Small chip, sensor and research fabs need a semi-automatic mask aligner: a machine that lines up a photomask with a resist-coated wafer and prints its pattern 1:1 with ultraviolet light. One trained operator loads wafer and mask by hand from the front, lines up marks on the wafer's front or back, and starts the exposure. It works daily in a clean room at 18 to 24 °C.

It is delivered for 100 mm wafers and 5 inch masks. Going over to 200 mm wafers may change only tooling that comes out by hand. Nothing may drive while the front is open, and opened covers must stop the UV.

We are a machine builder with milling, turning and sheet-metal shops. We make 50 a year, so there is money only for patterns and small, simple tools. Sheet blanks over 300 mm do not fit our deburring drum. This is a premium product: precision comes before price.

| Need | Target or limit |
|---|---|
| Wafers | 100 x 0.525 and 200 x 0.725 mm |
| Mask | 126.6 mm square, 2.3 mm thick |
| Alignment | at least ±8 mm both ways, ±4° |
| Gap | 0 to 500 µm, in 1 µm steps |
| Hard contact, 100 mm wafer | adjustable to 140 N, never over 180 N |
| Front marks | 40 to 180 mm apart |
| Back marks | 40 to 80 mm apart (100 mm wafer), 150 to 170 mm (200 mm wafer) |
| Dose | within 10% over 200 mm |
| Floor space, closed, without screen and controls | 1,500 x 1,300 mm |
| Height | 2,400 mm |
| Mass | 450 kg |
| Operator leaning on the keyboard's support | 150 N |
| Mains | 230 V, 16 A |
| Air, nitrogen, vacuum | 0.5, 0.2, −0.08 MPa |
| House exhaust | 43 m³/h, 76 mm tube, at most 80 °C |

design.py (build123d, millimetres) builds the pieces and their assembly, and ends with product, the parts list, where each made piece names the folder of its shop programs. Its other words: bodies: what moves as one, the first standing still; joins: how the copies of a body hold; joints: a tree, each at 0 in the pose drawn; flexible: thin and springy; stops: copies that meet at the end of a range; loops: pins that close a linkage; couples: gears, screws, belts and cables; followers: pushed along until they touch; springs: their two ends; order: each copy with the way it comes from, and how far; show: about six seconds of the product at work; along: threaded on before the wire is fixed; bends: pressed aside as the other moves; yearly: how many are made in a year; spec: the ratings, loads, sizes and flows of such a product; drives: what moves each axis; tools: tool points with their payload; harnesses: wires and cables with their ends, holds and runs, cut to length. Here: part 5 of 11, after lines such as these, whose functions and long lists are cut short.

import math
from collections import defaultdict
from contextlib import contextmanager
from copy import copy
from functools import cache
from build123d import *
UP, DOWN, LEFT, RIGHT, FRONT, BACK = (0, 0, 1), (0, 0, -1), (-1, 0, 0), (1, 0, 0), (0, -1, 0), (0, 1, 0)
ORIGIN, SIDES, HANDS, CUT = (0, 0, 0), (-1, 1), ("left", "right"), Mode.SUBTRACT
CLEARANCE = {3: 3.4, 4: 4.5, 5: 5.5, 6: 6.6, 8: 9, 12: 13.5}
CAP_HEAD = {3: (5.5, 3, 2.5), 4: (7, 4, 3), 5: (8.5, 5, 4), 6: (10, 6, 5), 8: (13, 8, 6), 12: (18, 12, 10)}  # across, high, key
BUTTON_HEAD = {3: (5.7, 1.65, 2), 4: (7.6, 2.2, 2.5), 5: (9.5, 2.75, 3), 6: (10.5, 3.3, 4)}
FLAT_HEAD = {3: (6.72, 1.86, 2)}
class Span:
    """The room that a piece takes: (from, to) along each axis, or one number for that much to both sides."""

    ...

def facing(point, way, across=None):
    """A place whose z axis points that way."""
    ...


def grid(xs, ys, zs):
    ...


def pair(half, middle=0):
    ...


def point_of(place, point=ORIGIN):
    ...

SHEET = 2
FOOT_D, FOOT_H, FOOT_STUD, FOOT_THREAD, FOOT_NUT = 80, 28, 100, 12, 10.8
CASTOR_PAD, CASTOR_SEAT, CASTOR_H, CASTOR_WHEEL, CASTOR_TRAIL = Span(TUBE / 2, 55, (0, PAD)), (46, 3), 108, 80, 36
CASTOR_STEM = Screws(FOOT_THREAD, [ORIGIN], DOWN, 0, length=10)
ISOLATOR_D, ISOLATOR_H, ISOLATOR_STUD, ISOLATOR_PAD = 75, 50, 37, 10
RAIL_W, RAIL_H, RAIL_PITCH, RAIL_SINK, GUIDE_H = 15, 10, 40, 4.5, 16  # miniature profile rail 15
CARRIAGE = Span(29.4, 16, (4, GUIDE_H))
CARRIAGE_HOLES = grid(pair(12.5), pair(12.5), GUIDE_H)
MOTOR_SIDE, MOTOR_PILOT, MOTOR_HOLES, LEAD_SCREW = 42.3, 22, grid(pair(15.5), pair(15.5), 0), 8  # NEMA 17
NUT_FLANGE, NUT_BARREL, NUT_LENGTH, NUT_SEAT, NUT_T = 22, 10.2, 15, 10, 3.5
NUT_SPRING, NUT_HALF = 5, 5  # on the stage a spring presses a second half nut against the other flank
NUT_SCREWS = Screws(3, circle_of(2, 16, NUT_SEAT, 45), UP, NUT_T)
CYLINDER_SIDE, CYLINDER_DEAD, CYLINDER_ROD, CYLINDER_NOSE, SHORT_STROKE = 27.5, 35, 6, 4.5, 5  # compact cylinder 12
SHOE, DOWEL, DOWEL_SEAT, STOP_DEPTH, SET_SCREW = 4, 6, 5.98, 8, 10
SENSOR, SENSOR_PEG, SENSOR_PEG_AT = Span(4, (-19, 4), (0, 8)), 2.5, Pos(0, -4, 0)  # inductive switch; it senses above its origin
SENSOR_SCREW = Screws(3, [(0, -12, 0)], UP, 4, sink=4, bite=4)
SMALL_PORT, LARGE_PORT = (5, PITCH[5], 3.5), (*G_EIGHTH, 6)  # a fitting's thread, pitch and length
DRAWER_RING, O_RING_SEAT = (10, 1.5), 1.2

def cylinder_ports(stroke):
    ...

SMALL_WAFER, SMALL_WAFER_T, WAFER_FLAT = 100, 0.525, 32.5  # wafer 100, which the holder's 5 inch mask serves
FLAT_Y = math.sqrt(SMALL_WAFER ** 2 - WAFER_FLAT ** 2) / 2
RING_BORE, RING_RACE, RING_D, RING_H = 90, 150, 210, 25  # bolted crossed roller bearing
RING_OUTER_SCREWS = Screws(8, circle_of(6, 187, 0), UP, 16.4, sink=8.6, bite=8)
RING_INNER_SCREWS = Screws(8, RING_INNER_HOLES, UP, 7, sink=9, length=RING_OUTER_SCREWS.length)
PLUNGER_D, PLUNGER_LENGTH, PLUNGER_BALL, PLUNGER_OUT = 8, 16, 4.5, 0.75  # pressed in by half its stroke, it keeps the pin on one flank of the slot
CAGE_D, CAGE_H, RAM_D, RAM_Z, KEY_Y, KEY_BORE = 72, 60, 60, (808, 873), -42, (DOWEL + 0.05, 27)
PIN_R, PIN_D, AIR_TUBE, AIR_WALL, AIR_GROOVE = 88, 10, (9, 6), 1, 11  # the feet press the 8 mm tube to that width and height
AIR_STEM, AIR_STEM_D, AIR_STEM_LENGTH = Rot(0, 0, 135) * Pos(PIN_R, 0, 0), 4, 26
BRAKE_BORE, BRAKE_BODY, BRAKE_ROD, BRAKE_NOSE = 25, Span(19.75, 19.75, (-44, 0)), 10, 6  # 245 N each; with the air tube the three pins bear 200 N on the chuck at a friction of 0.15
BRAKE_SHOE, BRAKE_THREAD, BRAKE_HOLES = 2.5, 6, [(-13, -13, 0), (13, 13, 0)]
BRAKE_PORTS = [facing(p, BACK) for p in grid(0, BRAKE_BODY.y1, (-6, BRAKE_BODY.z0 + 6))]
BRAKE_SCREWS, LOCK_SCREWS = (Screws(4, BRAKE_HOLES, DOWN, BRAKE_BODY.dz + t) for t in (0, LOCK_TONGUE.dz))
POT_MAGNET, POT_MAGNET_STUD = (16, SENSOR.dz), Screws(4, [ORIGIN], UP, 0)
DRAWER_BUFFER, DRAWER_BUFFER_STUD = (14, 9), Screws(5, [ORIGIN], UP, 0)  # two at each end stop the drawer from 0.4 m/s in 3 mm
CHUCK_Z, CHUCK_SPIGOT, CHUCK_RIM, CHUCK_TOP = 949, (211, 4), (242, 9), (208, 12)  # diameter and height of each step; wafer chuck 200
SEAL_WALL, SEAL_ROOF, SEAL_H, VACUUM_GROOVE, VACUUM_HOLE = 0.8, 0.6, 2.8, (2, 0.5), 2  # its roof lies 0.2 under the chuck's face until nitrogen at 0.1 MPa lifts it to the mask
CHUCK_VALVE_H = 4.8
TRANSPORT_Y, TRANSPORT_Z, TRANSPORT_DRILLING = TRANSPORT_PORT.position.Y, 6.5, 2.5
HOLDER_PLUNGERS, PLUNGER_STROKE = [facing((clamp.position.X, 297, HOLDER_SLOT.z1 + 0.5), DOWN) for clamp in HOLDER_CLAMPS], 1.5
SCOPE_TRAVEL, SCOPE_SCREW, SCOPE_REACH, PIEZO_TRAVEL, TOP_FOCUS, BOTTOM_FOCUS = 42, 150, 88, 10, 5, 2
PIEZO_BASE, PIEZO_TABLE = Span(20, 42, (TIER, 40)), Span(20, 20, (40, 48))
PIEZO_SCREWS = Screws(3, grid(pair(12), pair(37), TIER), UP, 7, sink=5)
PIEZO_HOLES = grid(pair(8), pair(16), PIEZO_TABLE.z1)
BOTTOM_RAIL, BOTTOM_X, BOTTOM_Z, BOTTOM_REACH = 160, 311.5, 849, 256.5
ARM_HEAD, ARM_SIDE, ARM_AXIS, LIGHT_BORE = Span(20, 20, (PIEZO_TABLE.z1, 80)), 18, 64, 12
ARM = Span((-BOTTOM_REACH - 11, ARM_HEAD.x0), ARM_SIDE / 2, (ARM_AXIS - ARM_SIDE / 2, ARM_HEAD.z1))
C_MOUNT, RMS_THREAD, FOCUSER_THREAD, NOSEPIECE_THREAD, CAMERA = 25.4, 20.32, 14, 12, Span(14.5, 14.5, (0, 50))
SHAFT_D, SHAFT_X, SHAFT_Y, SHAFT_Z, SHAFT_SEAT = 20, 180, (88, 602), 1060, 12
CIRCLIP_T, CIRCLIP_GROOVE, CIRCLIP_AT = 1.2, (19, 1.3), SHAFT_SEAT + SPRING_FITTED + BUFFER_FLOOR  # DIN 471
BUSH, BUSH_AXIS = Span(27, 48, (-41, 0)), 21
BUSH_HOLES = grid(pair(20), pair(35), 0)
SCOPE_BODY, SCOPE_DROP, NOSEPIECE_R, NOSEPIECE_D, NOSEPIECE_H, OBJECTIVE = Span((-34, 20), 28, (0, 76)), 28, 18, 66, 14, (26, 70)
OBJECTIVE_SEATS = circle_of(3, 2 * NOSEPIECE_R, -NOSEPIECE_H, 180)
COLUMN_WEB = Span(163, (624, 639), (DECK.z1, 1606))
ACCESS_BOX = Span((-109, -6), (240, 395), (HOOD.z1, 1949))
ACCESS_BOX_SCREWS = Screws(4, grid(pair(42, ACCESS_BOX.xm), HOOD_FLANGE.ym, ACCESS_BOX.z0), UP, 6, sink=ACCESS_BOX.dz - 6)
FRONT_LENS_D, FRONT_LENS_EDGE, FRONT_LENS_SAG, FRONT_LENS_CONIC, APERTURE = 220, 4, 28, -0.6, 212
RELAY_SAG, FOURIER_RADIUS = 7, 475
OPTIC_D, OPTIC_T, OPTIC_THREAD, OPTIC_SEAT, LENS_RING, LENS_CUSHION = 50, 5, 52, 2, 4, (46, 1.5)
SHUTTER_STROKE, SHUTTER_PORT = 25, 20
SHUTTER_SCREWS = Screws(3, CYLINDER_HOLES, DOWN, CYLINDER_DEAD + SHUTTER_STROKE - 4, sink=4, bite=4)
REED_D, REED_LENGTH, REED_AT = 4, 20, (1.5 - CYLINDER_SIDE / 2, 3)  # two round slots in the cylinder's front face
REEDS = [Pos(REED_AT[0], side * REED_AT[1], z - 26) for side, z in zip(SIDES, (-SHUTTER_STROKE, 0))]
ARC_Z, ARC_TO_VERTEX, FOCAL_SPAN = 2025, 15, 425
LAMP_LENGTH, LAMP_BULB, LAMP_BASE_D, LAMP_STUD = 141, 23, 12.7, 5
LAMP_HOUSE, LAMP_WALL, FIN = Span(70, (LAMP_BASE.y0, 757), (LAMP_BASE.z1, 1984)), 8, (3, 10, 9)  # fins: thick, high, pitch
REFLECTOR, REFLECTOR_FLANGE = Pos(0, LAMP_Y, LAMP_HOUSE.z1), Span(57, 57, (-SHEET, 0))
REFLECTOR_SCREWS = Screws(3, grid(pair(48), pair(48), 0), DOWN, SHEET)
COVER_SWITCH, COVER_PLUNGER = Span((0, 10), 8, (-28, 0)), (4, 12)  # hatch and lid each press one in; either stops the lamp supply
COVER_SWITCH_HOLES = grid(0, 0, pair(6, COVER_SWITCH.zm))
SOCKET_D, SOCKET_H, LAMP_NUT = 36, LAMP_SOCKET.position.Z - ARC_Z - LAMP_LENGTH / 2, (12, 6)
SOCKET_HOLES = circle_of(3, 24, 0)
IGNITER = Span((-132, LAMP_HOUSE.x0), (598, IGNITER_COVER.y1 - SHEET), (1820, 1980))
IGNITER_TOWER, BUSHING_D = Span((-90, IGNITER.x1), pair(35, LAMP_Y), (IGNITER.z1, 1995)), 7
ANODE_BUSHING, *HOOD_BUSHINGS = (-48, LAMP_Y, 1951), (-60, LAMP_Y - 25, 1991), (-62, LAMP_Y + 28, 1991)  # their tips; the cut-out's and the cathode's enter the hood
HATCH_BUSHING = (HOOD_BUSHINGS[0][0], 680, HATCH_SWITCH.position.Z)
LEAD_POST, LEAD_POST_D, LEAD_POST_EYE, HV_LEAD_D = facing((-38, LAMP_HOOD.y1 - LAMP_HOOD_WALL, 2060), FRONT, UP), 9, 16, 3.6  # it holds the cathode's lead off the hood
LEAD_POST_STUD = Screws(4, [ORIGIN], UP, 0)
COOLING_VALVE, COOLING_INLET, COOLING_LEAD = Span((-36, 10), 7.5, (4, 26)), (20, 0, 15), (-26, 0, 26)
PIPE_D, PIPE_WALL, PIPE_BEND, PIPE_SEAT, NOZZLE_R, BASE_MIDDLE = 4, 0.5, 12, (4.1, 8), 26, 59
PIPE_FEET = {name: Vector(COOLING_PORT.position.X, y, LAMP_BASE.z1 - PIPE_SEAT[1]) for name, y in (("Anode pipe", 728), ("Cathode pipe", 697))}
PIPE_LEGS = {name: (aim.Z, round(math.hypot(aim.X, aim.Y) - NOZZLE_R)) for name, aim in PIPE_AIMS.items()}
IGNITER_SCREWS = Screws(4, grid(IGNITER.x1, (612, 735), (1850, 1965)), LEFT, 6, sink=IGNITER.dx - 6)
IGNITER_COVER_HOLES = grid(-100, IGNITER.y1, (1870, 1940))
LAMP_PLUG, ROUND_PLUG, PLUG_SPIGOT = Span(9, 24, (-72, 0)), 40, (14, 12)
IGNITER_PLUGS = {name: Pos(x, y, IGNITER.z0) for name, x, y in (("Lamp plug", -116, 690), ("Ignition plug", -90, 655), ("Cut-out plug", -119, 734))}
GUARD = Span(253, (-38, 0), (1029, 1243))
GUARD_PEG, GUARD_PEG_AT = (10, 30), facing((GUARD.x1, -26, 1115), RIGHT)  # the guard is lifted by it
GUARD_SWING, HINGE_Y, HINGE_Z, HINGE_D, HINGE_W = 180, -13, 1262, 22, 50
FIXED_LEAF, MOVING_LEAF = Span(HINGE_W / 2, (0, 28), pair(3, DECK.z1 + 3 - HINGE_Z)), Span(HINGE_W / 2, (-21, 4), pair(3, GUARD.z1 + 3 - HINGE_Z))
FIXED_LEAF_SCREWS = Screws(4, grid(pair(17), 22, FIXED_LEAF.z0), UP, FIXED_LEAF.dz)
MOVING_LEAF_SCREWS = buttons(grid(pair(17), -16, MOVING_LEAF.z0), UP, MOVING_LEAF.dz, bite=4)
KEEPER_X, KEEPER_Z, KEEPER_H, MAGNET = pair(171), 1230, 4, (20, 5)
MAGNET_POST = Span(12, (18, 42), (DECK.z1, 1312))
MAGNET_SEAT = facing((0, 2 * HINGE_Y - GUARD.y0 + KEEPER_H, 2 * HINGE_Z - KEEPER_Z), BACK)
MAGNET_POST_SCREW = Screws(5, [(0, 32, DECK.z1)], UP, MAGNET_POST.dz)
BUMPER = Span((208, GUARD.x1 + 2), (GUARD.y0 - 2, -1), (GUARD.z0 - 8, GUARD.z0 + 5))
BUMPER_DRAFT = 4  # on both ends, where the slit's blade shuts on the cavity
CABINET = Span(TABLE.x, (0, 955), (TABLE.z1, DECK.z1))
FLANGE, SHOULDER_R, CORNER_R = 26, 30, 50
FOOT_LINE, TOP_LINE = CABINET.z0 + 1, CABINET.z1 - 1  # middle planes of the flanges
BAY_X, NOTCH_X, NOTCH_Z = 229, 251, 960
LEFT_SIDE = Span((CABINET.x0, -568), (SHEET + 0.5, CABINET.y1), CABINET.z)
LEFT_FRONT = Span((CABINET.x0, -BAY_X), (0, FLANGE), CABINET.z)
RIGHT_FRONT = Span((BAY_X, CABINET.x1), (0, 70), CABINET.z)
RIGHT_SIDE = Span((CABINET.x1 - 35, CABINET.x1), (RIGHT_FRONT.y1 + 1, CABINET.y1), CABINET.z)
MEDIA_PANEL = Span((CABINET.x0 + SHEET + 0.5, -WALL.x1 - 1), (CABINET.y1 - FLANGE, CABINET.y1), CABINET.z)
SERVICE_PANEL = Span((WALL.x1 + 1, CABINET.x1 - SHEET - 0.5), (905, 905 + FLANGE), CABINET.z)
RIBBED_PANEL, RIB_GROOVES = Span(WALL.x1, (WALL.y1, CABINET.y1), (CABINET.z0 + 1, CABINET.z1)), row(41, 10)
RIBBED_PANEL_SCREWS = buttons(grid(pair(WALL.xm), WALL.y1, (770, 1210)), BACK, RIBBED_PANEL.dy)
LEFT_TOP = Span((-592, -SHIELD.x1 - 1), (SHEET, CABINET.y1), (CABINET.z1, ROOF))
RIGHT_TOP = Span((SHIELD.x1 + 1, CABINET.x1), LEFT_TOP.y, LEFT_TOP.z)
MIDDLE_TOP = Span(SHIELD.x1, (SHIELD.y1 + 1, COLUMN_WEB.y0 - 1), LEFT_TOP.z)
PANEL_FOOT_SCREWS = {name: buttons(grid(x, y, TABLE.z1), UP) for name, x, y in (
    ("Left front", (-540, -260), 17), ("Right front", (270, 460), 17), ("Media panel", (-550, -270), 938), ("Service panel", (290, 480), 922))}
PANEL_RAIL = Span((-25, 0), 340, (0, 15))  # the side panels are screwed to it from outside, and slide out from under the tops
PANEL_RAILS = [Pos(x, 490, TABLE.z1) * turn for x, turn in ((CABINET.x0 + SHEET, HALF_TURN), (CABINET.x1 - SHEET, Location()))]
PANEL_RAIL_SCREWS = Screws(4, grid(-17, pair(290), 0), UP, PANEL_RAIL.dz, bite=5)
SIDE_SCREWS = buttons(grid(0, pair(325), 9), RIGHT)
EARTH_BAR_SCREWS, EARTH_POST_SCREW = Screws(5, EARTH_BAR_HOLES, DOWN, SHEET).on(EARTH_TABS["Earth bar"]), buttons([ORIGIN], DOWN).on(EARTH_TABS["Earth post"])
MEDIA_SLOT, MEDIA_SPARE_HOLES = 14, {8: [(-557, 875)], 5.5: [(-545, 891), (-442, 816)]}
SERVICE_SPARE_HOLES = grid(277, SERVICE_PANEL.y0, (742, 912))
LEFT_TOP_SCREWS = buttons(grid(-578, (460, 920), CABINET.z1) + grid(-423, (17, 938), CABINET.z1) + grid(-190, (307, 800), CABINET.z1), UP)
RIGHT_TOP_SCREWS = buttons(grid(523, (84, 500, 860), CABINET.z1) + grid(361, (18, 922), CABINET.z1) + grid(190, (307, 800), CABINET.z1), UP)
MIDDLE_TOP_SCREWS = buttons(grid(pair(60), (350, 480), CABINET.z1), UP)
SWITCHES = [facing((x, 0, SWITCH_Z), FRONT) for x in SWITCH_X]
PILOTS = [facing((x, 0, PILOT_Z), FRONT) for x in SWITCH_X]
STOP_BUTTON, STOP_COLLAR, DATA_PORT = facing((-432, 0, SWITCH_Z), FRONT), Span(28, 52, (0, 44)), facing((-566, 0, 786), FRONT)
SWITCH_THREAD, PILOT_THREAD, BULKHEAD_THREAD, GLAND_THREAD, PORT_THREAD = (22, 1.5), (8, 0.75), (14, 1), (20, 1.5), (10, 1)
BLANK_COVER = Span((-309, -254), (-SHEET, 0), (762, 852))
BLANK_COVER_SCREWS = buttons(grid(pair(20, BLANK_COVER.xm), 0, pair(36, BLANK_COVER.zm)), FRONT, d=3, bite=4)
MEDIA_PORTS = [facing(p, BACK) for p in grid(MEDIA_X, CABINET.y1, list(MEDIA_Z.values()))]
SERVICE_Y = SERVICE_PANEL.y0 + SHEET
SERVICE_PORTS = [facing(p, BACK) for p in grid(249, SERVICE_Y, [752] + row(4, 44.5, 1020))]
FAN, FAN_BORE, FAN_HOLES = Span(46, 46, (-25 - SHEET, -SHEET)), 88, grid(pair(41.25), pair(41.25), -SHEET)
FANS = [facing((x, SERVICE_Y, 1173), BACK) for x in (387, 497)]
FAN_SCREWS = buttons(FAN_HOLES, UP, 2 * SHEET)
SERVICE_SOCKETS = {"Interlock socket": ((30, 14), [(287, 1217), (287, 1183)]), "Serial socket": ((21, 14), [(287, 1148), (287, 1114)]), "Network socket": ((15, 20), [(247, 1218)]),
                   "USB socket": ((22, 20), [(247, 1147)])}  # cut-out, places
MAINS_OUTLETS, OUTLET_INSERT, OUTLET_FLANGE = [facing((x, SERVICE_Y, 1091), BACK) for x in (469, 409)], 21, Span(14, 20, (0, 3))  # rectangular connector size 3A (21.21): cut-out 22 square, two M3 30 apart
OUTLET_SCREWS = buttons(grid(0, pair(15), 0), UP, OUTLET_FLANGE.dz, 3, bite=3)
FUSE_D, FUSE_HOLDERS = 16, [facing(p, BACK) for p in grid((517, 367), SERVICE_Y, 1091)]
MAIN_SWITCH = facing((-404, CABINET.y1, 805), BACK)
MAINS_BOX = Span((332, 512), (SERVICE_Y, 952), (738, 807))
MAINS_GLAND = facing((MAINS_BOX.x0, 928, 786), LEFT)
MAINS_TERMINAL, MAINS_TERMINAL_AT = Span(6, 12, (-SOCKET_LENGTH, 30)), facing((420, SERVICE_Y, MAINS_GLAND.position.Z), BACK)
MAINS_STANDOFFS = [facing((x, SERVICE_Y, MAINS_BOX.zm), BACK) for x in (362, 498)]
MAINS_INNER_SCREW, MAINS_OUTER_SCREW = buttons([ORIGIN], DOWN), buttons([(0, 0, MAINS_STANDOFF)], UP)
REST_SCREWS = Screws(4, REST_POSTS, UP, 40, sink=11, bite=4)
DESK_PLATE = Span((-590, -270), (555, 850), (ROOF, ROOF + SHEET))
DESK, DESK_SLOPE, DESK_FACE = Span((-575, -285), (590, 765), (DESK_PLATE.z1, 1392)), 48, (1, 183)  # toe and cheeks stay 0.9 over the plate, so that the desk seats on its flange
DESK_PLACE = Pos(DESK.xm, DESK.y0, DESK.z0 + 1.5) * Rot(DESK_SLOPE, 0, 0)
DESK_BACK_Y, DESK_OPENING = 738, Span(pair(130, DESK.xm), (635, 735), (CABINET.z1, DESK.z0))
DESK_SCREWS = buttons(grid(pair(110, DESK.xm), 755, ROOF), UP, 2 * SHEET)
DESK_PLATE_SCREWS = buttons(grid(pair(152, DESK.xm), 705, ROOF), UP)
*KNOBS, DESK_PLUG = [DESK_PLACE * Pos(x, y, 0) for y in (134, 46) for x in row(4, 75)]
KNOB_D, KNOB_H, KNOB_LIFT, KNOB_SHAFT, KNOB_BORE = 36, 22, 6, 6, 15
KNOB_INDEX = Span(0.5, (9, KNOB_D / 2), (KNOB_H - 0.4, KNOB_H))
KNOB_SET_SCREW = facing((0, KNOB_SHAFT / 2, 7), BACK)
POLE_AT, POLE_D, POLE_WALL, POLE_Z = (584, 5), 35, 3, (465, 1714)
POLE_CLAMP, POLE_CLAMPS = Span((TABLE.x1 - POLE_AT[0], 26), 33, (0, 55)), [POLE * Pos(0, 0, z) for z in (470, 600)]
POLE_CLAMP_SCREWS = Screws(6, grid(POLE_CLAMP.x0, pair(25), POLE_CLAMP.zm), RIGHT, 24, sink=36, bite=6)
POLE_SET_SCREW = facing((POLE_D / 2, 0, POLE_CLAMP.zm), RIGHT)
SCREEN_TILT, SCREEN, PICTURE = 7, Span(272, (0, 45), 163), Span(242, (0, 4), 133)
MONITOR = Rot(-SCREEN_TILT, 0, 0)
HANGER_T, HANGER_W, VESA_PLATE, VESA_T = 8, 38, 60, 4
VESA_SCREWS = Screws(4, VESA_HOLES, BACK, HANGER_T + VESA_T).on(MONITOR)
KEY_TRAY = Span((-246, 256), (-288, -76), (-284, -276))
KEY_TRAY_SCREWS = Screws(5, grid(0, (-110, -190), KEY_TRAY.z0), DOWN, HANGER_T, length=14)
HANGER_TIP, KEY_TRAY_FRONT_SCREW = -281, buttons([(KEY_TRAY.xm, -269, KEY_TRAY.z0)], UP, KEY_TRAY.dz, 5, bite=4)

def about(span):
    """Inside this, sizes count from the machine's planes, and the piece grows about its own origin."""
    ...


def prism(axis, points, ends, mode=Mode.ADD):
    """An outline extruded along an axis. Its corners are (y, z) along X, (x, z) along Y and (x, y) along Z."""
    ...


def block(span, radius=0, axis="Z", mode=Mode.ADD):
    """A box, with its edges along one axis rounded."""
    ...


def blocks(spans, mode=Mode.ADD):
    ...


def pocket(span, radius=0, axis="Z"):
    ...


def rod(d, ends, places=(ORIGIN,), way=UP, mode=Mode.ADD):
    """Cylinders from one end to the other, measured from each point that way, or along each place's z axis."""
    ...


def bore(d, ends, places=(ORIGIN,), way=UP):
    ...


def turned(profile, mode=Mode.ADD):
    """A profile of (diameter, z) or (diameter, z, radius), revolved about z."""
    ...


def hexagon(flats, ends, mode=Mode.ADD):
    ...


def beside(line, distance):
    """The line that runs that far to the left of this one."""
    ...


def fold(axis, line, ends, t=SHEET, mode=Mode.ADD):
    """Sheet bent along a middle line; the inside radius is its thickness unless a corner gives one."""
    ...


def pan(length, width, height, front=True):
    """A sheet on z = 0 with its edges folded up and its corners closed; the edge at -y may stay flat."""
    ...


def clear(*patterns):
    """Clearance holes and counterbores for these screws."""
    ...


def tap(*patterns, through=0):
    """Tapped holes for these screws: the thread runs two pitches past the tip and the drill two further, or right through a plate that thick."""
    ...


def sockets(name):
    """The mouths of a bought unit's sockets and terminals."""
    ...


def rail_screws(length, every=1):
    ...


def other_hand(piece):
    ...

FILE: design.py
def bumper_body():
    """The right bumper without its slit."""
    b = BUMPER
    with BuildPart() as part:
        with about(b):
            prism("Z", [(b.x0, b.y0), (b.x1, b.y0, 6), (b.x1, b.y1), (b.x1 - 6, b.y1), (b.x1 - 6, b.y0 + 6, 1), (b.x0, b.y0 + 6)], b.z)
        draft([part.faces().sort_by(Axis.X)[0], part.faces().sort_by(Axis.Y)[-1]], Plane.XY.offset(b.dz), -BUMPER_DRAFT)
    return part.part


@cache
def make_right_bumper():
    b = BUMPER
    line = [(b.x0, GUARD.y0 + 1), (GUARD.x1 - 1, GUARD.y0 + 1), (GUARD.x1 - 1, b.y1)]
    with BuildPart() as part:
        add(bumper_body())
        with about(b):
            fold("Z", line, (GUARD.z0, b.z1), mode=CUT)
    return part.part


def make_left_bumper():
    return other_hand(make_right_bumper())


def make_magnet_post():
    p = MAGNET_POST
    with BuildPart() as part, about(p):
        prism("Y", [(p.x0, p.z0), (p.x1, p.z0), (p.x1, p.z1, 5), (p.x0, p.z1, 5)], p.y)
        bore(MAGNET[0] + 0.1, (0, MAGNET[1]), [MAGNET_SEAT])
        clear(MAGNET_POST_SCREW)
    return part.part


# ---------------------------------------------------------------- Cabinet
def panel_flanges(face, edge, foot_x, top_x):
    """Folds the foot and the top of an upright panel, whose middle plane is at y = face, toward y = edge."""
    for (x0, x1), line, way in ((foot_x, FOOT_LINE, 1), (top_x, TOP_LINE, -1)):
        pocket(Span((x0 - SHEET, x1 + SHEET), pair(1, face), pair(4, line)))
        fold("X", [(face, line + 6 * way), (face, line), (edge, line)], (x0, x1))


def make_panel_rail():
    with BuildPart() as part:
        block(PANEL_RAIL)
        clear(PANEL_RAIL_SCREWS)
        tap(SIDE_SCREWS)
    return part.part


def make_left_side():
    p = LEFT_SIDE
    with BuildPart() as part, about(p):
        fold("Y", [(p.x0 + 1, FOOT_LINE), (p.x0 + 1, TOP_LINE, SHOULDER_R - SHEET), (p.x1, TOP_LINE)], p.y)
        clear(SIDE_SCREWS.on(PANEL_RAILS[0]))
        tap(LEFT_TOP_SCREWS)
        bore(6, (-2 * SHEET, 0), DESK_PLATE_SCREWS.seats)
    return part.part


def make_left_front():
    p = LEFT_FRONT
    with BuildPart() as part, about(p):
        prism("Y", [(p.x0, p.z0 + 0.5), (p.x1, p.z0 + 0.5), (p.x1, NOTCH_Z), (-NOTCH_X, NOTCH_Z), (-NOTCH_X, p.z1), (p.x0, p.z1, SHOULDER_R)], (0, SHEET))
        panel_flanges(1, FLANGE, (p.x0 + FLANGE + 2, p.x1 - 8), (LEFT_SIDE.x1 + 2, -NOTCH_X))
        bore(SWITCH_THREAD[0] + 0.3, (-SHEET, 0), SWITCHES + [STOP_BUTTON, DATA_PORT])
        bore(PILOT_THREAD[0] + 0.2, (-SHEET, 0), PILOTS)
        pocket(Span(pair(14, BLANK_COVER.xm), (0, SHEET), pair(28, BLANK_COVER.zm)), 3, "Y")
        clear(PANEL_FOOT_SCREWS["Left front"])
        tap(LEFT_TOP_SCREWS, BLANK_COVER_SCREWS)
    return part.part


def make_right_front():
    p = RIGHT_FRONT
    with BuildPart() as part, about(p):
        fold("Z", [(p.x0, 1), (p.x1 - 1, 1, CORNER_R - SHEET), (p.x1 - 1, p.y1)], (p.z0 + 0.5, p.z1))
        pocket(Span((p.x0, NOTCH_X), (0, SHEET), (NOTCH_Z, p.z1)))
        panel_flanges(1, FLANGE, (p.x0 + 8, p.x1 - CORNER_R - 6), (NOTCH_X, p.x1 - CORNER_R - 6))
        clear(PANEL_FOOT_SCREWS["Right front"])
        tap(RIGHT_TOP_SCREWS)
    return part.part


def make_right_side():
    p = RIGHT_SIDE
    with BuildPart() as part, about(p):
        fold("Y", [(p.x1 - 1, FOOT_LINE), (p.x1 - 1, TOP_LINE), (p.x0, TOP_LINE)], p.y)
        clear(SIDE_SCREWS.on(PANEL_RAILS[1]))
        tap(RIGHT_TOP_SCREWS)
    return part.part


def make_media_panel():
    p, lip = MEDIA_PANEL, LEFT_SIDE.x1 + 2
    with BuildPart() as part, about(p):
        prism("Y", [(p.x0, p.z0 + 5), (p.x1, p.z0 + 5), (p.x1, p.z1 - 2.5), (p.x0, p.z1 - 2.5, SHOULDER_R - 2.5)], (p.y1 - SHEET, p.y1))
        panel_flanges(p.y1 - 1, p.y0, (CABINET.x0 + FLANGE + 2, p.x1), (lip, p.x1))
        bore(BULKHEAD_THREAD[0] + 0.3, (-SHEET, 0), MEDIA_PORTS)
        bore(SWITCH_THREAD[0] + 0.3, (-SHEET, 0), [MAIN_SWITCH])
        for d, places in MEDIA_SPARE_HOLES.items():
            bore(d, (-SHEET, 0), [(x, p.y1, z) for x, z in places], BACK)
        with Locations(EARTH_BAR_SCREWS.seats):
            pocket(Span(CLEARANCE[EARTH_BAR_SCREWS.d] / 2, MEDIA_SLOT / 2, (0, SHEET)), 2.5)
        clear(PANEL_FOOT_SCREWS["Media panel"])
        tap(LEFT_TOP_SCREWS)
    return part.part


def make_service_panel():
    p, skin = SERVICE_PANEL, (SERVICE_PANEL.y0, SERVICE_Y)
    with BuildPart() as part, about(p):
        block(Span(p.x, skin, (p.z0 + 5, p.z1 - 5)))
        panel_flanges(p.y0 + 1, p.y1, *[(p.x0, RIGHT_SIDE.x0 - 2)] * 2)
        for (wide, high), places in SERVICE_SOCKETS.values():
            for x, z in places:
                pocket(Span(pair(wide / 2, x), skin, pair(high / 2, z)), 2, "Y")
        with Locations(*MAINS_OUTLETS):
            pocket(Span((OUTLET_INSERT + 1) / 2, (OUTLET_INSERT + 1) / 2, (-SHEET, 0)), 1)
        with Locations(MAINS_TERMINAL_AT):
            pocket(Span(MAINS_TERMINAL.x1 + 0.1, MAINS_TERMINAL.y1 + 0.1, (-SHEET, 0)), 2)
        bore(FUSE_D, (-SHEET, 0), FUSE_HOLDERS)
        bore(FAN_BORE, (-SHEET, 0), FANS)
        bore(CLEARANCE[4], (0, SHEET), SERVICE_SPARE_HOLES, BACK)
        bore(BULKHEAD_THREAD[0] + 0.3, (-SHEET, 0), SERVICE_PORTS)
        clear(PANEL_FOOT_SCREWS["Service panel"], EARTH_POST_SCREW, FAN_SCREWS.on(*FANS), MAINS_INNER_SCREW.on(*MAINS_STANDOFFS))
        tap(RIGHT_TOP_SCREWS, OUTLET_SCREWS.on(*MAINS_OUTLETS))
    return part.part


def make_mains_box():
    b = MAINS_BOX
    with BuildPart() as part, about(b):
        with Locations(facing((b.xm, b.y1, b.zm), FRONT)):
            pan(b.dx, b.dz, b.dy - 0.5)
        bore(GLAND_THREAD[0] + 0.3, (-SHEET, 0), [MAINS_GLAND])
        clear(MAINS_OUTER_SCREW.on(*MAINS_STANDOFFS))
    return part.part


def make_ribbed_panel():
    p = RIBBED_PANEL
    with BuildPart() as part, about(p):
        block(p)
        blocks([Span(pair(3, x), (p.y1 - 2, p.y1), p.z) for x in RIB_GROOVES], CUT)
        clear(RIBBED_PANEL_SCREWS)
    return part.part


def top_cover_notches():
    blocks([Span(202, (0, MAGNET_POST.y1 + 2), LEFT_TOP.z), Span(COLUMN_WEB.x1 + 1, (COLUMN_WEB.y0 - 1, CABINET.y1), LEFT_TOP.z)], CUT)


def make_left_top():
    with BuildPart() as part, about(LEFT_TOP):
        block(LEFT_TOP)
        top_cover_notches()
        pocket(DESK_OPENING, 10)
        clear(LEFT_TOP_SCREWS)
        tap(REST_SCREWS, DESK_SCREWS, DESK_PLATE_SCREWS)
    return part.part


def make_right_top():
    p = RIGHT_TOP
    with BuildPart() as part, about(p):
        prism("Z", [(p.x0, p.y0), (p.x1, p.y0, 35), (p.x1, p.y1), (p.x0, p.y1)], p.z)
        top_cover_notches()
        clear(RIGHT_TOP_SCREWS)
    return part.part


def make_middle_top():
    with BuildPart() as part, about(MIDDLE_TOP):
        block(MIDDLE_TOP)
        clear(MIDDLE_TOP_SCREWS)
    return part.part


def make_blank_cover():
    with BuildPart() as part, about(BLANK_COVER):
        block(BLANK_COVER, 3, "Y")
        clear(BLANK_COVER_SCREWS)
    return part.part


def make_desk_plate():
    with BuildPart() as part, about(DESK_PLATE):
        block(DESK_PLATE, 15)
        pocket(DESK_OPENING, 10)
        clear(DESK_SCREWS, DESK_PLATE_SCREWS)
    return part.part

def desk_line():
    toe, brow = (point_of(DESK_PLACE, (0, y, -SHEET / 2))[1:] for y in DESK_FACE)
    return [toe, brow, (DESK_BACK_Y, brow[1]), (DESK_BACK_Y, DESK.z0 + 1), (DESK.y1, DESK.z0 + 1)]


def make_knob_desk():
    with BuildPart() as part, about(DESK):
        fold("X", desk_line(), DESK.x)
        bore(BULKHEAD_THREAD[0] + 0.3, (-SHEET - 1, 1), KNOBS + [DESK_PLUG])
        clear(DESK_SCREWS)
    return part.part


def make_desk_cheek():
    toe, brow, back, _, _ = beside(desk_line(), -SHEET / 2)
    with BuildPart() as part, about(Span(1, DESK.y, DESK.z)):
        prism("X", [toe, (*brow, SHEET), (*back, SHEET), (back[0], toe[1])], pair(SHEET / 2))
    return part.part


def make_knob():
    with BuildPart() as part:
        turned([(KNOB_SHAFT, 0), (KNOB_D, 0), (KNOB_D, KNOB_H - 1), (KNOB_D - 2, KNOB_H), (0, KNOB_H), (0, KNOB_BORE), (KNOB_SHAFT, KNOB_BORE)])
        bore(4, (-KNOB_SHAFT / 2, KNOB_D / 2), [KNOB_SET_SCREW])
        pocket(KNOB_INDEX)
        bore(KNOB_INDEX.dx, KNOB_INDEX.z, [(0, KNOB_INDEX.y0, 0)])
    return part.part


# ---------------------------------------------------------------- Console
def make_pole():
    with BuildPart() as part:
        rod(POLE_D, (0, POLE_Z[1] - POLE_Z[0]))
        Hole(POLE_D / 2 - POLE_WALL)
    return part.part


def make_pole_clamp():
    with BuildPart() as part:
        block(POLE_CLAMP, 2)
        bore(POLE_D + 0.1, POLE_CLAMP.z)
        bore(8, (-2, POLE_CLAMP.x1), [POLE_SET_SCREW])
        clear(POLE_CLAMP_SCREWS)
    return part.part


def make_hanger():
    middle, level = SCREEN.y1 + HANGER_T / 2, KEY_TRAY.z0 - HANGER_T / 2
    _, y, z = (MONITOR * Pos(0, middle, 0)).position
    knee = y + (level - z) * math.tan(math.radians(SCREEN_TILT))
    with BuildPart() as part:
        fold("X", [(y, z), (knee, level, 1.5 * HANGER_T), (HANGER_TIP, level)], pair(HANGER_W / 2), HANGER_T)
        with Locations(MONITOR):
            block(Span(VESA_PLATE, pair(HANGER_T / 2, middle), VESA_PLATE), 8, "Y")
            pocket(Span(5, pair(HANGER_T, middle), (-255, -120)), 4.5, "Y")
        clear(VESA_SCREWS, KEY_TRAY_SCREWS)
        tap(KEY_TRAY_FRONT_SCREW, through=HANGER_T)
    return part.part


def make_keyboard_tray():
    t = KEY_TRAY
    with BuildPart() as part, about(t):
        block(Span(t.x, t.y, (t.z0, t.z1 + 3)), 25)
        pocket(Span((t.x0 + 4, t.x1 - 4), (t.y0 + 4, t.y1 - 4), (t.z1, t.z1 + 3)), 21)
        pocket(Span(pair(152, t.xm), (t.y0, t.y0 + 5), (t.z1, t.z1 + 3)))
        prism("Z", [(t.xm - 152, t.y0), (t.xm - 152, t.y0 - 6), (t.xm, t.y0 - 36, 700), (t.xm + 152, t.y0 - 6), (t.xm + 152, t.y0)], (t.z0, t.z1 - 2))  # palm rest
        tap(KEY_TRAY_SCREWS, through=t.dz)
        clear(KEY_TRAY_FRONT_SCREW)
    return part.part


# ---------------------------------------------------------------- Bought: fasteners and stand
def make_screw(head, d, length):
    across, high, key = (CAP_HEAD if head == "Cap" else BUTTON_HEAD)[d]
    crown = [(across, high)] if head == "Cap" else [(across, 0.2 * high), (0.55 * across, high)]
    with BuildPart() as part:
        turned([(0, -length), (d, -length), (d, 0), (across, 0), *crown, (0, high)])
        hexagon(key, (0.45 * high, high), CUT)
    return part.part


def make_set_screw(d, length):
    with BuildPart() as part:
        rod(d, (-length, 0))
        hexagon(d / 2, (-d / 2, 0), CUT)
    return part.part


def make_flat_screw(d, length):
    across, high, key = FLAT_HEAD[d]
    with BuildPart() as part:
        turned([(0, -length), (d, -length), (d, -high), (across, 0), (0, 0)])
        hexagon(key, (-0.7 * high, 0), CUT)
    return part.part


def make_dowel(length, d=DOWEL):
    with BuildPart() as part:
        rod(d, (0, length))
        chamfer(part.edges().filter_by(GeomType.CIRCLE), d / 10)
    return part.part


def make_nut(d, flats, height):
    with BuildPart() as part:
        hexagon(flats, (0, height))
        bore(d, (0, height))
    return part.part


def make_levelling_foot():
    with BuildPart() as part:
        turned([(0, 0), (FOOT_D, 0), (FOOT_D, 5, 2), (27, 12), (23, 15), (10, 15), (10, FOOT_H), (FOOT_THREAD, FOOT_H), (FOOT_THREAD, FOOT_H + FOOT_STUD), (0, FOOT_H + FOOT_STUD)])
        hexagon(17, (FOOT_H - 7, FOOT_H))
    return part.part


def make_castor_fork():
    axle = CASTOR_WHEEL / 2 - CASTOR_H
    with BuildPart() as part:
        hexagon(CASTOR_SEAT[0], (-CASTOR_SEAT[1], 0))
        rod(60, (-13, -CASTOR_SEAT[1]))
        prism("X", [(-32, -13), (32, -13), (CASTOR_TRAIL + 15, axle - 13, 10), (CASTOR_TRAIL - 8, axle - 13, 10), (-32, -23)], pair(22.5))
        pocket(Span(20, 60, (-CASTOR_H, -15.5)))
        rod(10, pair(28), [(0, CASTOR_TRAIL, axle)], RIGHT)
        rod(CASTOR_STEM.d, (0, CASTOR_STEM.length))
    return part.part


def make_castor_wheel():
    with BuildPart() as part:
        turned([(10.2, -19.8), (22, -19.8), (22, -6), (54, -6), (60, -15), (CASTOR_WHEEL, -15, 5), (CASTOR_WHEEL, 15, 5), (60, 15), (54, 6), (22, 6), (22, 19.8), (10.2, 19.8)])
    return part.part


def make_isolator():
    with BuildPart() as part:
        rod(ISOLATOR_D, (0, ISOLATOR_H))
        rod(FOOT_THREAD, (-ISOLATOR_STUD, 0))
        bore(FOOT_THREAD, (ISOLATOR_H - 12, ISOLATOR_H))
    return part.part


# ---------------------------------------------------------------- Bought: guides and drives
def rail_section(length, play, mode=Mode.ADD):
    wide, waist = RAIL_W / 2 + play, 6.3 + play
    half = [(wide, 0), (wide, 4.5), (waist, 6.2), (wide, 8), (wide, RAIL_H + play)]
    prism("X", half + [(-y, z) for y, z in half[::-1]], pair(length / 2), mode)


def make_rail(length):
    with BuildPart() as part:
        rail_section(length, 0)
        clear(rail_screws(length))
    return part.part


def make_carriage():
    with BuildPart() as part:
        block(Span(21.7, CARRIAGE.y, CARRIAGE.z))
        block(Span(CARRIAGE.x, 15.5, (CARRIAGE.z0, GUIDE_H - 0.6)))
        rail_section(CARRIAGE.dx, 0.05, CUT)
        bore(3, (-4, 0), CARRIAGE_HOLES)
    return part.part


def make_motor(length):
    with BuildPart() as part:
        block(Span(MOTOR_SIDE / 2, MOTOR_SIDE / 2, (-length, 0)))
        chamfer(part.edges().filter_by(Axis.Z), 4.5)
        rod(MOTOR_PILOT, (0, 2))
        bore(LEAD_SCREW + 0.1, (-24, 2))
        bore(16.1, (-24.05, -11.95))
        bore(3, (-4.5, 0), MOTOR_HOLES)
        pocket(Span(8, (MOTOR_SIDE / 2 - 6, MOTOR_SIDE / 2), (3 - length, 8 - length)))  # socket for the leads
    return part.part


def make_lead_screw(length):
    with BuildPart() as part:
        turned([(0, -24), (16, -24), (16, -12), (LEAD_SCREW, -12), (LEAD_SCREW, length - 1), (LEAD_SCREW - 2, length), (0, length)])
    return part.part


def make_lead_nut(split=False):
    tail = -NUT_SPRING - NUT_HALF
    with BuildPart() as part:
        rod(NUT_BARREL, (0, NUT_LENGTH))
        rod(NUT_FLANGE, (NUT_SEAT, NUT_SEAT + NUT_T))
        if split:
            rod(NUT_BARREL - 0.6, (-NUT_SPRING, 0))
            rod(NUT_BARREL, (tail, -NUT_SPRING))
        bore(LEAD_SCREW + 0.1, (tail, NUT_LENGTH))
        clear(NUT_SCREWS)
    return part.part


def make_outer_ring():
    race = RING_RACE + 0.1
    with BuildPart() as part:
        turned([(race, 0), (RING_D, 0), (RING_D, RING_H), (race, RING_H), (race, 18), (race + 11, RING_H / 2), (race, 7)])
        clear(RING_OUTER_SCREWS)
    return part.part


def make_inner_ring():
    with BuildPart() as part:
        turned([(RING_RACE, 0), (RING_BORE, 0), (RING_BORE, RING_H), (RING_RACE, RING_H), (RING_RACE, 18), (RING_RACE + 11, RING_H / 2), (RING_RACE, 7)])
        tap(RING_INNER_SCREWS, through=RING_H)
    return part.part


def make_ball_cage():
    with BuildPart() as part:
        rod(CAGE_D, (0, CAGE_H))
        Hole(RAM_D / 2)
    return part.part


def make_air_tube():
    with BuildPart() as part:
        for wall, gap, mode in ((0, 1, Mode.ADD), (AIR_WALL, 3, CUT)):  # both ends are sealed
            with BuildSketch(Plane.XZ.rotated((0, 0, gap / 2))), Locations((PIN_R, 0)):
                SlotOverall(*(size - 2 * wall for size in AIR_TUBE))
            revolve(revolution_arc=360 - gap, mode=mode)
        rod(AIR_STEM_D, (-AIR_STEM_LENGTH, (AIR_WALL - AIR_TUBE[1]) / 2), [AIR_STEM])
        bore(AIR_STEM_D / 2, (-AIR_STEM_LENGTH, 0), [AIR_STEM])
    return part.part


def make_sensor():
    with BuildPart() as part:
        block(SENSOR, 1)
        rod(SENSOR_PEG - 0.1, (-2, 0), [SENSOR_PEG_AT])
        clear(SENSOR_SCREW)
    return part.part


def make_pot_magnet():
    with BuildPart() as part:
        rod(POT_MAGNET[0], (0, POT_MAGNET[1]))
        rod(POT_MAGNET_STUD.d, (-POT_MAGNET_STUD.length, 0))
    return part.part


def make_drawer_buffer():
    d, high = DRAWER_BUFFER
    with BuildPart() as part:
        turned([(0, 0), (d, 0), (d, high, 1), (0, high)])
        rod(DRAWER_BUFFER_STUD.d, (-DRAWER_BUFFER_STUD.length, 0))
    return part.part


def make_chuck_valve():
    """The drawer holds its stem in; it shuts when the chuck has risen 0.8."""
    d, port = SMALL_PORT[0], TRANSPORT_Z - CHUCK_RIM[1]
    low, high = pair(0.75, port)
    with BuildPart() as part:
        turned([(0, 0), (d, 0), (d, high), (d - 1, high), (d - 1, low), (d, low), (d, -CHUCK_VALVE_H), (d / 2, -CHUCK_VALVE_H), (d / 2, high), (0, high)])
        bore(1.2, pair(d), [(0, 0, port)], RIGHT)
        rod(1.4, (CHUCK_SPIGOT[1] - O_RING_SEAT - CHUCK_RIM[1], high))
        pocket(Span(0.4, d, (-0.6, 0)))
    return part.part


def make_holder_plunger():
    with BuildPart() as part:
        rod(PLUNGER_D, (-PLUNGER_LENGTH, 0))
        with Locations((0, 0, PLUNGER_STROKE - PLUNGER_BALL / 2)):
            Sphere(PLUNGER_BALL / 2)
        pocket(Span(0.6, PLUNGER_D / 2, (-PLUNGER_LENGTH, 1.5 - PLUNGER_LENGTH)))
    return part.part


def make_plunger():
    with BuildPart() as part:
        rod(PLUNGER_D, (-PLUNGER_LENGTH, 0))
        turned([(0, -6), (PLUNGER_BALL + 0.05, -6), (PLUNGER_BALL + 0.05, -0.5), (PLUNGER_BALL - 0.3, 0), (0, 0)], CUT)
        pocket(Span(0.6, PLUNGER_D / 2, (-PLUNGER_LENGTH, 1.5 - PLUNGER_LENGTH)))
    return part.part


def make_o_ring(inner, cord):
    with BuildPart() as part:
        Torus((inner + cord) / 2, cord / 2)
    return part.part


def make_circlip():
    with BuildPart() as part:
        rod(SHAFT_D + 3.4, (0, CIRCLIP_T), [(0, -0.4, 0)])
        block(Span(5, (9, 13.5), (0, CIRCLIP_T)), 1.5)
        bore(CIRCLIP_GROOVE[0], (0, CIRCLIP_T))
        bore(2, (0, CIRCLIP_T), grid(pair(2.8), 11.4, 0))
        pocket(Span(0.6, (0, SHAFT_D), (0, CIRCLIP_T)))
    return part.part


def make_elbow(port, size):
    (d, _, length), (tube_d, body, height, reach) = port, size
    with BuildPart() as part:
        rod(d, (-length, 0))
        hexagon(body - 1, (0, 3))
        rod(body - 1.5, (3, height + body / 2 - 1))
        rod(body, (-body / 2, reach), [(0, 0, height)], RIGHT)
        bore(tube_d, (4, reach), [(0, 0, height)], RIGHT)
        bore(tube_d - 1, (-tube_d / 2, reach), [(0, 0, height)], RIGHT)
        bore(tube_d - 1.5, (-length, height))
    return part.part


def make_shutter_cylinder():
    """Air on the rod's side opens the shutter; the spring in the vented rear shuts it."""
    with BuildPart() as part:
        add(make_cylinder(SHUTTER_STROKE, SHUTTER_SCREWS, ports=1))
        bore(VACUUM_HOLE, (-5, 0), cylinder_ports(SHUTTER_STROKE)[1:])
        bore(REED_D, pair(CYLINDER_DEAD + SHUTTER_STROKE), REEDS)
    return part.part


def make_cylinder(stroke, screws, ports=2):
    length = CYLINDER_DEAD + stroke
    with BuildPart() as part:
        block(Span(CYLINDER_SIDE / 2, CYLINDER_SIDE / 2, (-length, 0)), 3)
        bore(CYLINDER_ROD + 0.1, (-12, 0))
        bore(12, (-20 - stroke, -12))
        clear(screws)
        bore(SMALL_PORT[0], (-5, 0), cylinder_ports(stroke)[:ports])
    return part.part


def make_piston_rod(stroke):
    with BuildPart() as part:
        turned([(0, -20 - stroke), (11.9, -20 - stroke), (11.9, -12 - stroke), (CYLINDER_ROD, -12 - stroke), (CYLINDER_ROD, CYLINDER_NOSE), (0, CYLINDER_NOSE)])
        bore(3, (CYLINDER_NOSE - 8, CYLINDER_NOSE))
    return part.part


def make_brake_cylinder():
    with BuildPart() as part:
        block(BRAKE_BODY, 4)
        bore(BRAKE_ROD + 0.1, (-14, 0))
        bore(BRAKE_BORE, (-24 - SHORT_STROKE, -14))
        clear(BRAKE_SCREWS)
        bore(SMALL_PORT[0], (-5, 0), BRAKE_PORTS)
    return part.part


def make_brake_rod():
    piston, back, front = BRAKE_BORE - 0.1, -24 - SHORT_STROKE, -14 - SHORT_STROKE
    with BuildPart() as part:
        turned([(0, back), (piston, back), (piston, front), (BRAKE_ROD, front), (BRAKE_ROD, BRAKE_NOSE), (0, BRAKE_NOSE)])
        bore(BRAKE_THREAD, (BRAKE_NOSE - 12, BRAKE_NOSE))
    return part.part


def make_ball_bush():
    with BuildPart() as part:
        block(BUSH)
        chamfer(part.edges().filter_by(Axis.Y).group_by(Axis.Z)[0], 6)
        bore(SHAFT_D + 0.06, BUSH.y, [(0, 0, -BUSH_AXIS)], BACK)
        bore(6, (-12, 0), BUSH_HOLES)
    return part.part


def piezo_way(play, ends, mode=Mode.ADD):
    top = PIEZO_BASE.z1
    prism("Y", [(-4 - play, top), (-7 - play, top - 5 - play), (7 + play, top - 5 - play), (4 + play, top)], ends, mode)


def make_piezo_base():
    with BuildPart() as part:
        block(PIEZO_BASE)
        piezo_way(0.05, pair(PIEZO_TABLE.y1 + PIEZO_TRAVEL), CUT)
        clear(PIEZO_SCREWS)
    return part.part


def make_piezo_table():
    with BuildPart() as part:
        block(PIEZO_TABLE)
        piezo_way(0, PIEZO_TABLE.y)
        bore(3, (-6, 0), PIEZO_HOLES)
    return part.part


# ---------------------------------------------------------------- Bought: optics
def make_wafer():
    with BuildPart() as part:
        rod(SMALL_WAFER, (0, SMALL_WAFER_T))
        pocket(Span(WAFER_FLAT, (FLAT_Y, SMALL_WAFER), (0, SMALL_WAFER_T)))
    return part.part


def make_rod_mirror():
    tip, half = ARM.x0 + BOTTOM_REACH, LIGHT_BORE / 2
    with BuildPart() as part:
        rod(LIGHT_BORE - 0.05, (tip, half), way=RIGHT)
        prism("Y", [(-half, half), (half, -half), (half, half)], pair(half), CUT)
    return part.part


def make_camera():
    with BuildPart() as part:
        block(CAMERA, 2)
        rod(C_MOUNT, (-4, 0))
        sockets("Camera")
    return part.part


def make_focuser():
    with BuildPart() as part:
        turned([(10.1, -4), (FOCUSER_THREAD, -4), (FOCUSER_THREAD, 0), (ARM_SIDE, 0), (ARM_SIDE, 4), (10.1, 4), (10.1, 3), (12.1, 3), (12.1, -3), (10.1, -3)])
    return part.part


def make_bottom_objective():
    with BuildPart() as part:
        turned([(0, -5), (10, -5), (10, -1), (12, -1), (12, 1), (10, 1), (10, 6), (8, 7), (0, 7)])
    return part.part


def make_nosepiece_hub():
    with BuildPart() as part:
        turned([(0, -12), (12, -12), (12, -9), (8, -9), (8, -4), (NOSEPIECE_D, -4), (NOSEPIECE_D, 0), (NOSEPIECE_THREAD, 0), (NOSEPIECE_THREAD, 6), (0, 6)])
        bore(LIGHT_BORE, (-4, 0), [(-NOSEPIECE_R, 0, 0)])
    return part.part


def make_nosepiece():
    with BuildPart() as part:
        turned([(12.1, -NOSEPIECE_H), (NOSEPIECE_D, -NOSEPIECE_H), (NOSEPIECE_D, -4.05), (8.1, -4.05), (8.1, -8.95), (12.1, -8.95)])
        bore(RMS_THREAD, (0, 5), OBJECTIVE_SEATS)
        bore(LIGHT_BORE, (0, NOSEPIECE_H), OBJECTIVE_SEATS)
    return part.part


def make_objective():
    d, length = OBJECTIVE
    with BuildPart() as part:
        turned([(0, -length), (d - 10, -length), (d, 10 - length), (d, 0), (RMS_THREAD, 0), (RMS_THREAD, 4), (0, 4)])
    return part.part


def convex(d, sag):
    """A lens's bulge below z = 0."""
    with BuildSketch(Plane.XZ) as section:
        with BuildLine():
            TangentArc((0, -sag), (d / 2, 0), tangent=(1, 0))
            Polyline((d / 2, 0), (0, 0), (0, -sag))
        make_face()
    revolve(section.sketch, Axis.Z)


def make_front_lens():
    """Its bulge is the tip of an ellipsoid."""
    r, sag, shape = APERTURE / 2 - 1, FRONT_LENS_SAG, 1 + FRONT_LENS_CONIC
    vertex_radius = (r**2 + shape * sag**2) / (2 * sag)
    with BuildPart() as part:
        rod(FRONT_LENS_D, (0, FRONT_LENS_EDGE))
        with BuildSketch(Plane.XZ):
            with Locations((0, vertex_radius / shape - sag)):
                Ellipse(vertex_radius / math.sqrt(shape), vertex_radius / shape)
            Rectangle(APERTURE, 2 * sag, align=(Align.MIN, Align.MAX), mode=Mode.INTERSECT)
        revolve(axis=Axis.Z)
    return part.part


def make_relay_lens():
    with BuildPart() as part:
        rod(OPTIC_D, (0, OPTIC_T))
        convex(OPTIC_D - 5, RELAY_SAG)
    return part.part


def make_fourier_lens():
    r = (OPTIC_D - 5) / 2
    with BuildPart() as part:
        rod(OPTIC_D, (0, OPTIC_T))
        with BuildSketch(Plane.XZ):
            with Locations((0, -math.sqrt(FOURIER_RADIUS**2 - r**2))):
                Circle(FOURIER_RADIUS)
            Rectangle(OPTIC_D, OPTIC_T, align=Align.MIN, mode=Mode.INTERSECT)
        revolve(axis=Axis.Z, mode=CUT)
    return part.part


def make_disc(d, thickness, hole=0):
    with BuildPart() as part:
        rod(d, (0, thickness))
        if hole:
            Hole(hole / 2)
    return part.part


def make_slab(span):
    with BuildPart() as part:
        block(span)
    return part.part


def make_reflector():
    half_span = FOCAL_SPAN / 2
    major = half_span + ARC_TO_VERTEX
    minor = math.sqrt(major**2 - half_span**2)
    with BuildPart() as part:
        with BuildSketch(Plane.XZ):
            with Locations((0, ARC_Z - LAMP_HOUSE.z1 - half_span)):
                Ellipse(minor + 1.5, major + 1.5)
                Ellipse(minor, major, mode=CUT)
            with Locations((LAMP_BULB / 2 + 2, -SHEET)):
                Rectangle(minor, major, align=Align.MIN, mode=Mode.INTERSECT)
        revolve(axis=Axis.Z)
        block(REFLECTOR_FLANGE, 5)
        bore(107.5, REFLECTOR_FLANGE.z)
        bore(2 * PIPE_D, (0, PIPE_LEGS["Cathode pipe"][0]), [PIPE_FEET["Cathode pipe"] - REFLECTOR.position])
        clear(REFLECTOR_SCREWS)
    return part.part


def make_lamp():
    end = LAMP_LENGTH / 2
    half = [(9, end - 22), (LAMP_BASE_D, end - 22), (LAMP_BASE_D, end), (LAMP_STUD, end), (LAMP_STUD, end + 10), (0, end + 10)]
    with BuildPart() as part:
        turned(half + [(d, -z) for d, z in half[::-1]])
        Sphere(LAMP_BULB / 2)
    return part.part


def make_lamp_socket():
    with BuildPart() as part:
        turned([(0, 0), (SOCKET_D, 0), (SOCKET_D, -14), (18, -14), (18, -SOCKET_H), (LAMP_STUD, -SOCKET_H), (LAMP_STUD, 12 - SOCKET_H), (0, 12 - SOCKET_H)])
        bore(4, (-12, 0), SOCKET_HOLES)
    return part.part


def make_lead_post():
    with BuildPart() as part:
        rod(LEAD_POST_D, (0, LEAD_POST_EYE + LEAD_POST_D / 2))
        rod(LEAD_POST_STUD.d, (-LEAD_POST_STUD.length, 0))
        bore(HV_LEAD_D + 0.2, pair(LEAD_POST_D), [(0, 0, LEAD_POST_EYE)], RIGHT)
    return part.part


def make_cooling_valve():
    v, (d, _, length) = COOLING_VALVE, SMALL_PORT
    with BuildPart() as part:
        block(v, 2, "X")
        hexagon(10, (0, v.z0))
        rod(d, (-length, 0))
        rod(11, (0, COOLING_INLET[0] - v.x1), [COOLING_INLET], LEFT)
        rod(8, (v.z1, v.z1 + 7))  # the throttle's knob
        bore(6, (0, 13), [COOLING_INLET], LEFT)
        bore(2, (-length, v.z0))
    return part.part


def make_igniter():
    with BuildPart() as part, about(IGNITER):
        block(IGNITER, 3, "X")
        block(IGNITER_TOWER)
        for tip in (ANODE_BUSHING, HATCH_BUSHING, *HOOD_BUSHINGS):
            rod(BUSHING_D, (0, tip[0] - IGNITER.x1), [tip], LEFT)
        bore(PLUG_SPIGOT[0], (0, PLUG_SPIGOT[1]), IGNITER_PLUGS.values())
        bore(4, (-8, 0), IGNITER_COVER_HOLES, BACK)
        clear(IGNITER_SCREWS)
    return part.part


def make_switch(span, d, holes):
    with BuildPart() as part, about(span):
        block(span, 2, "Y")
        bore(d, (-8, 0), holes, FRONT)
    return part.part


def make_lamp_plug():
    with BuildPart() as part:
        block(LAMP_PLUG, 3)
        rod(PLUG_SPIGOT[0], (0, PLUG_SPIGOT[1]))
    return part.part


def make_round_plug():
    d, length = PLUG_SPIGOT
    with BuildPart() as part:
        turned([(0, length), (d, length), (d, 0), (d + 2, 0), (d + 2, -14), (d - 1, -14), (d - 1, -28), (7, -ROUND_PLUG), (0, -ROUND_PLUG)])
    return part.part


def make_cover_switch():
    with BuildPart() as part:
        block(COVER_SWITCH, 2, "X")
        rod(COVER_PLUNGER[0], (0, COVER_PLUNGER[1]), [(COVER_SWITCH.xm, 0, 0)])
        bore(3, (-8, 0), COVER_SWITCH_HOLES, LEFT)
    return part.part


def make_access_box():
    b = ACCESS_BOX
    with BuildPart() as part, about(b):
        block(b, 3)
        rod(19, (0, 2), [(b.xm, b.y0, b.zm)], FRONT)
        rod(13, (0, 5), [(b.xm, b.y0, b.zm)], FRONT)
        clear(ACCESS_BOX_SCREWS)
    return part.part


# ---------------------------------------------------------------- Bought: guard and panel fittings
def make_fixed_leaf():
    with BuildPart() as part:
        block(FIXED_LEAF)
        rod(HINGE_D, pair(HINGE_W / 2), way=RIGHT)
        pocket(Span(10.1, 12, 12))
        rod(8, pair(HINGE_W / 2), way=RIGHT)
        clear(FIXED_LEAF_SCREWS)
    return part.part


def make_moving_leaf():
    with BuildPart() as part:
        block(MOVING_LEAF)
        block(Span(10, (-8, MOVING_LEAF.y1), (MOVING_LEAF.z1, 0)))
        rod(HINGE_D, pair(10), way=RIGHT)
        bore(8.1, pair(10), way=RIGHT)
        clear(MOVING_LEAF_SCREWS)
    return part.part


def make_guard_peg():
    d, length = GUARD_PEG
    with BuildPart() as part:
        rod(d, (0, length))
        chamfer(part.edges().sort_by(Axis.Z)[-1], 1)
    return part.part

def make_keeper():
    with BuildPart() as part:
        turned([(0, -5), (4, -5), (4, 0), (14, 0), (14, KEEPER_H, 1.5), (0, KEEPER_H)])
    return part.part
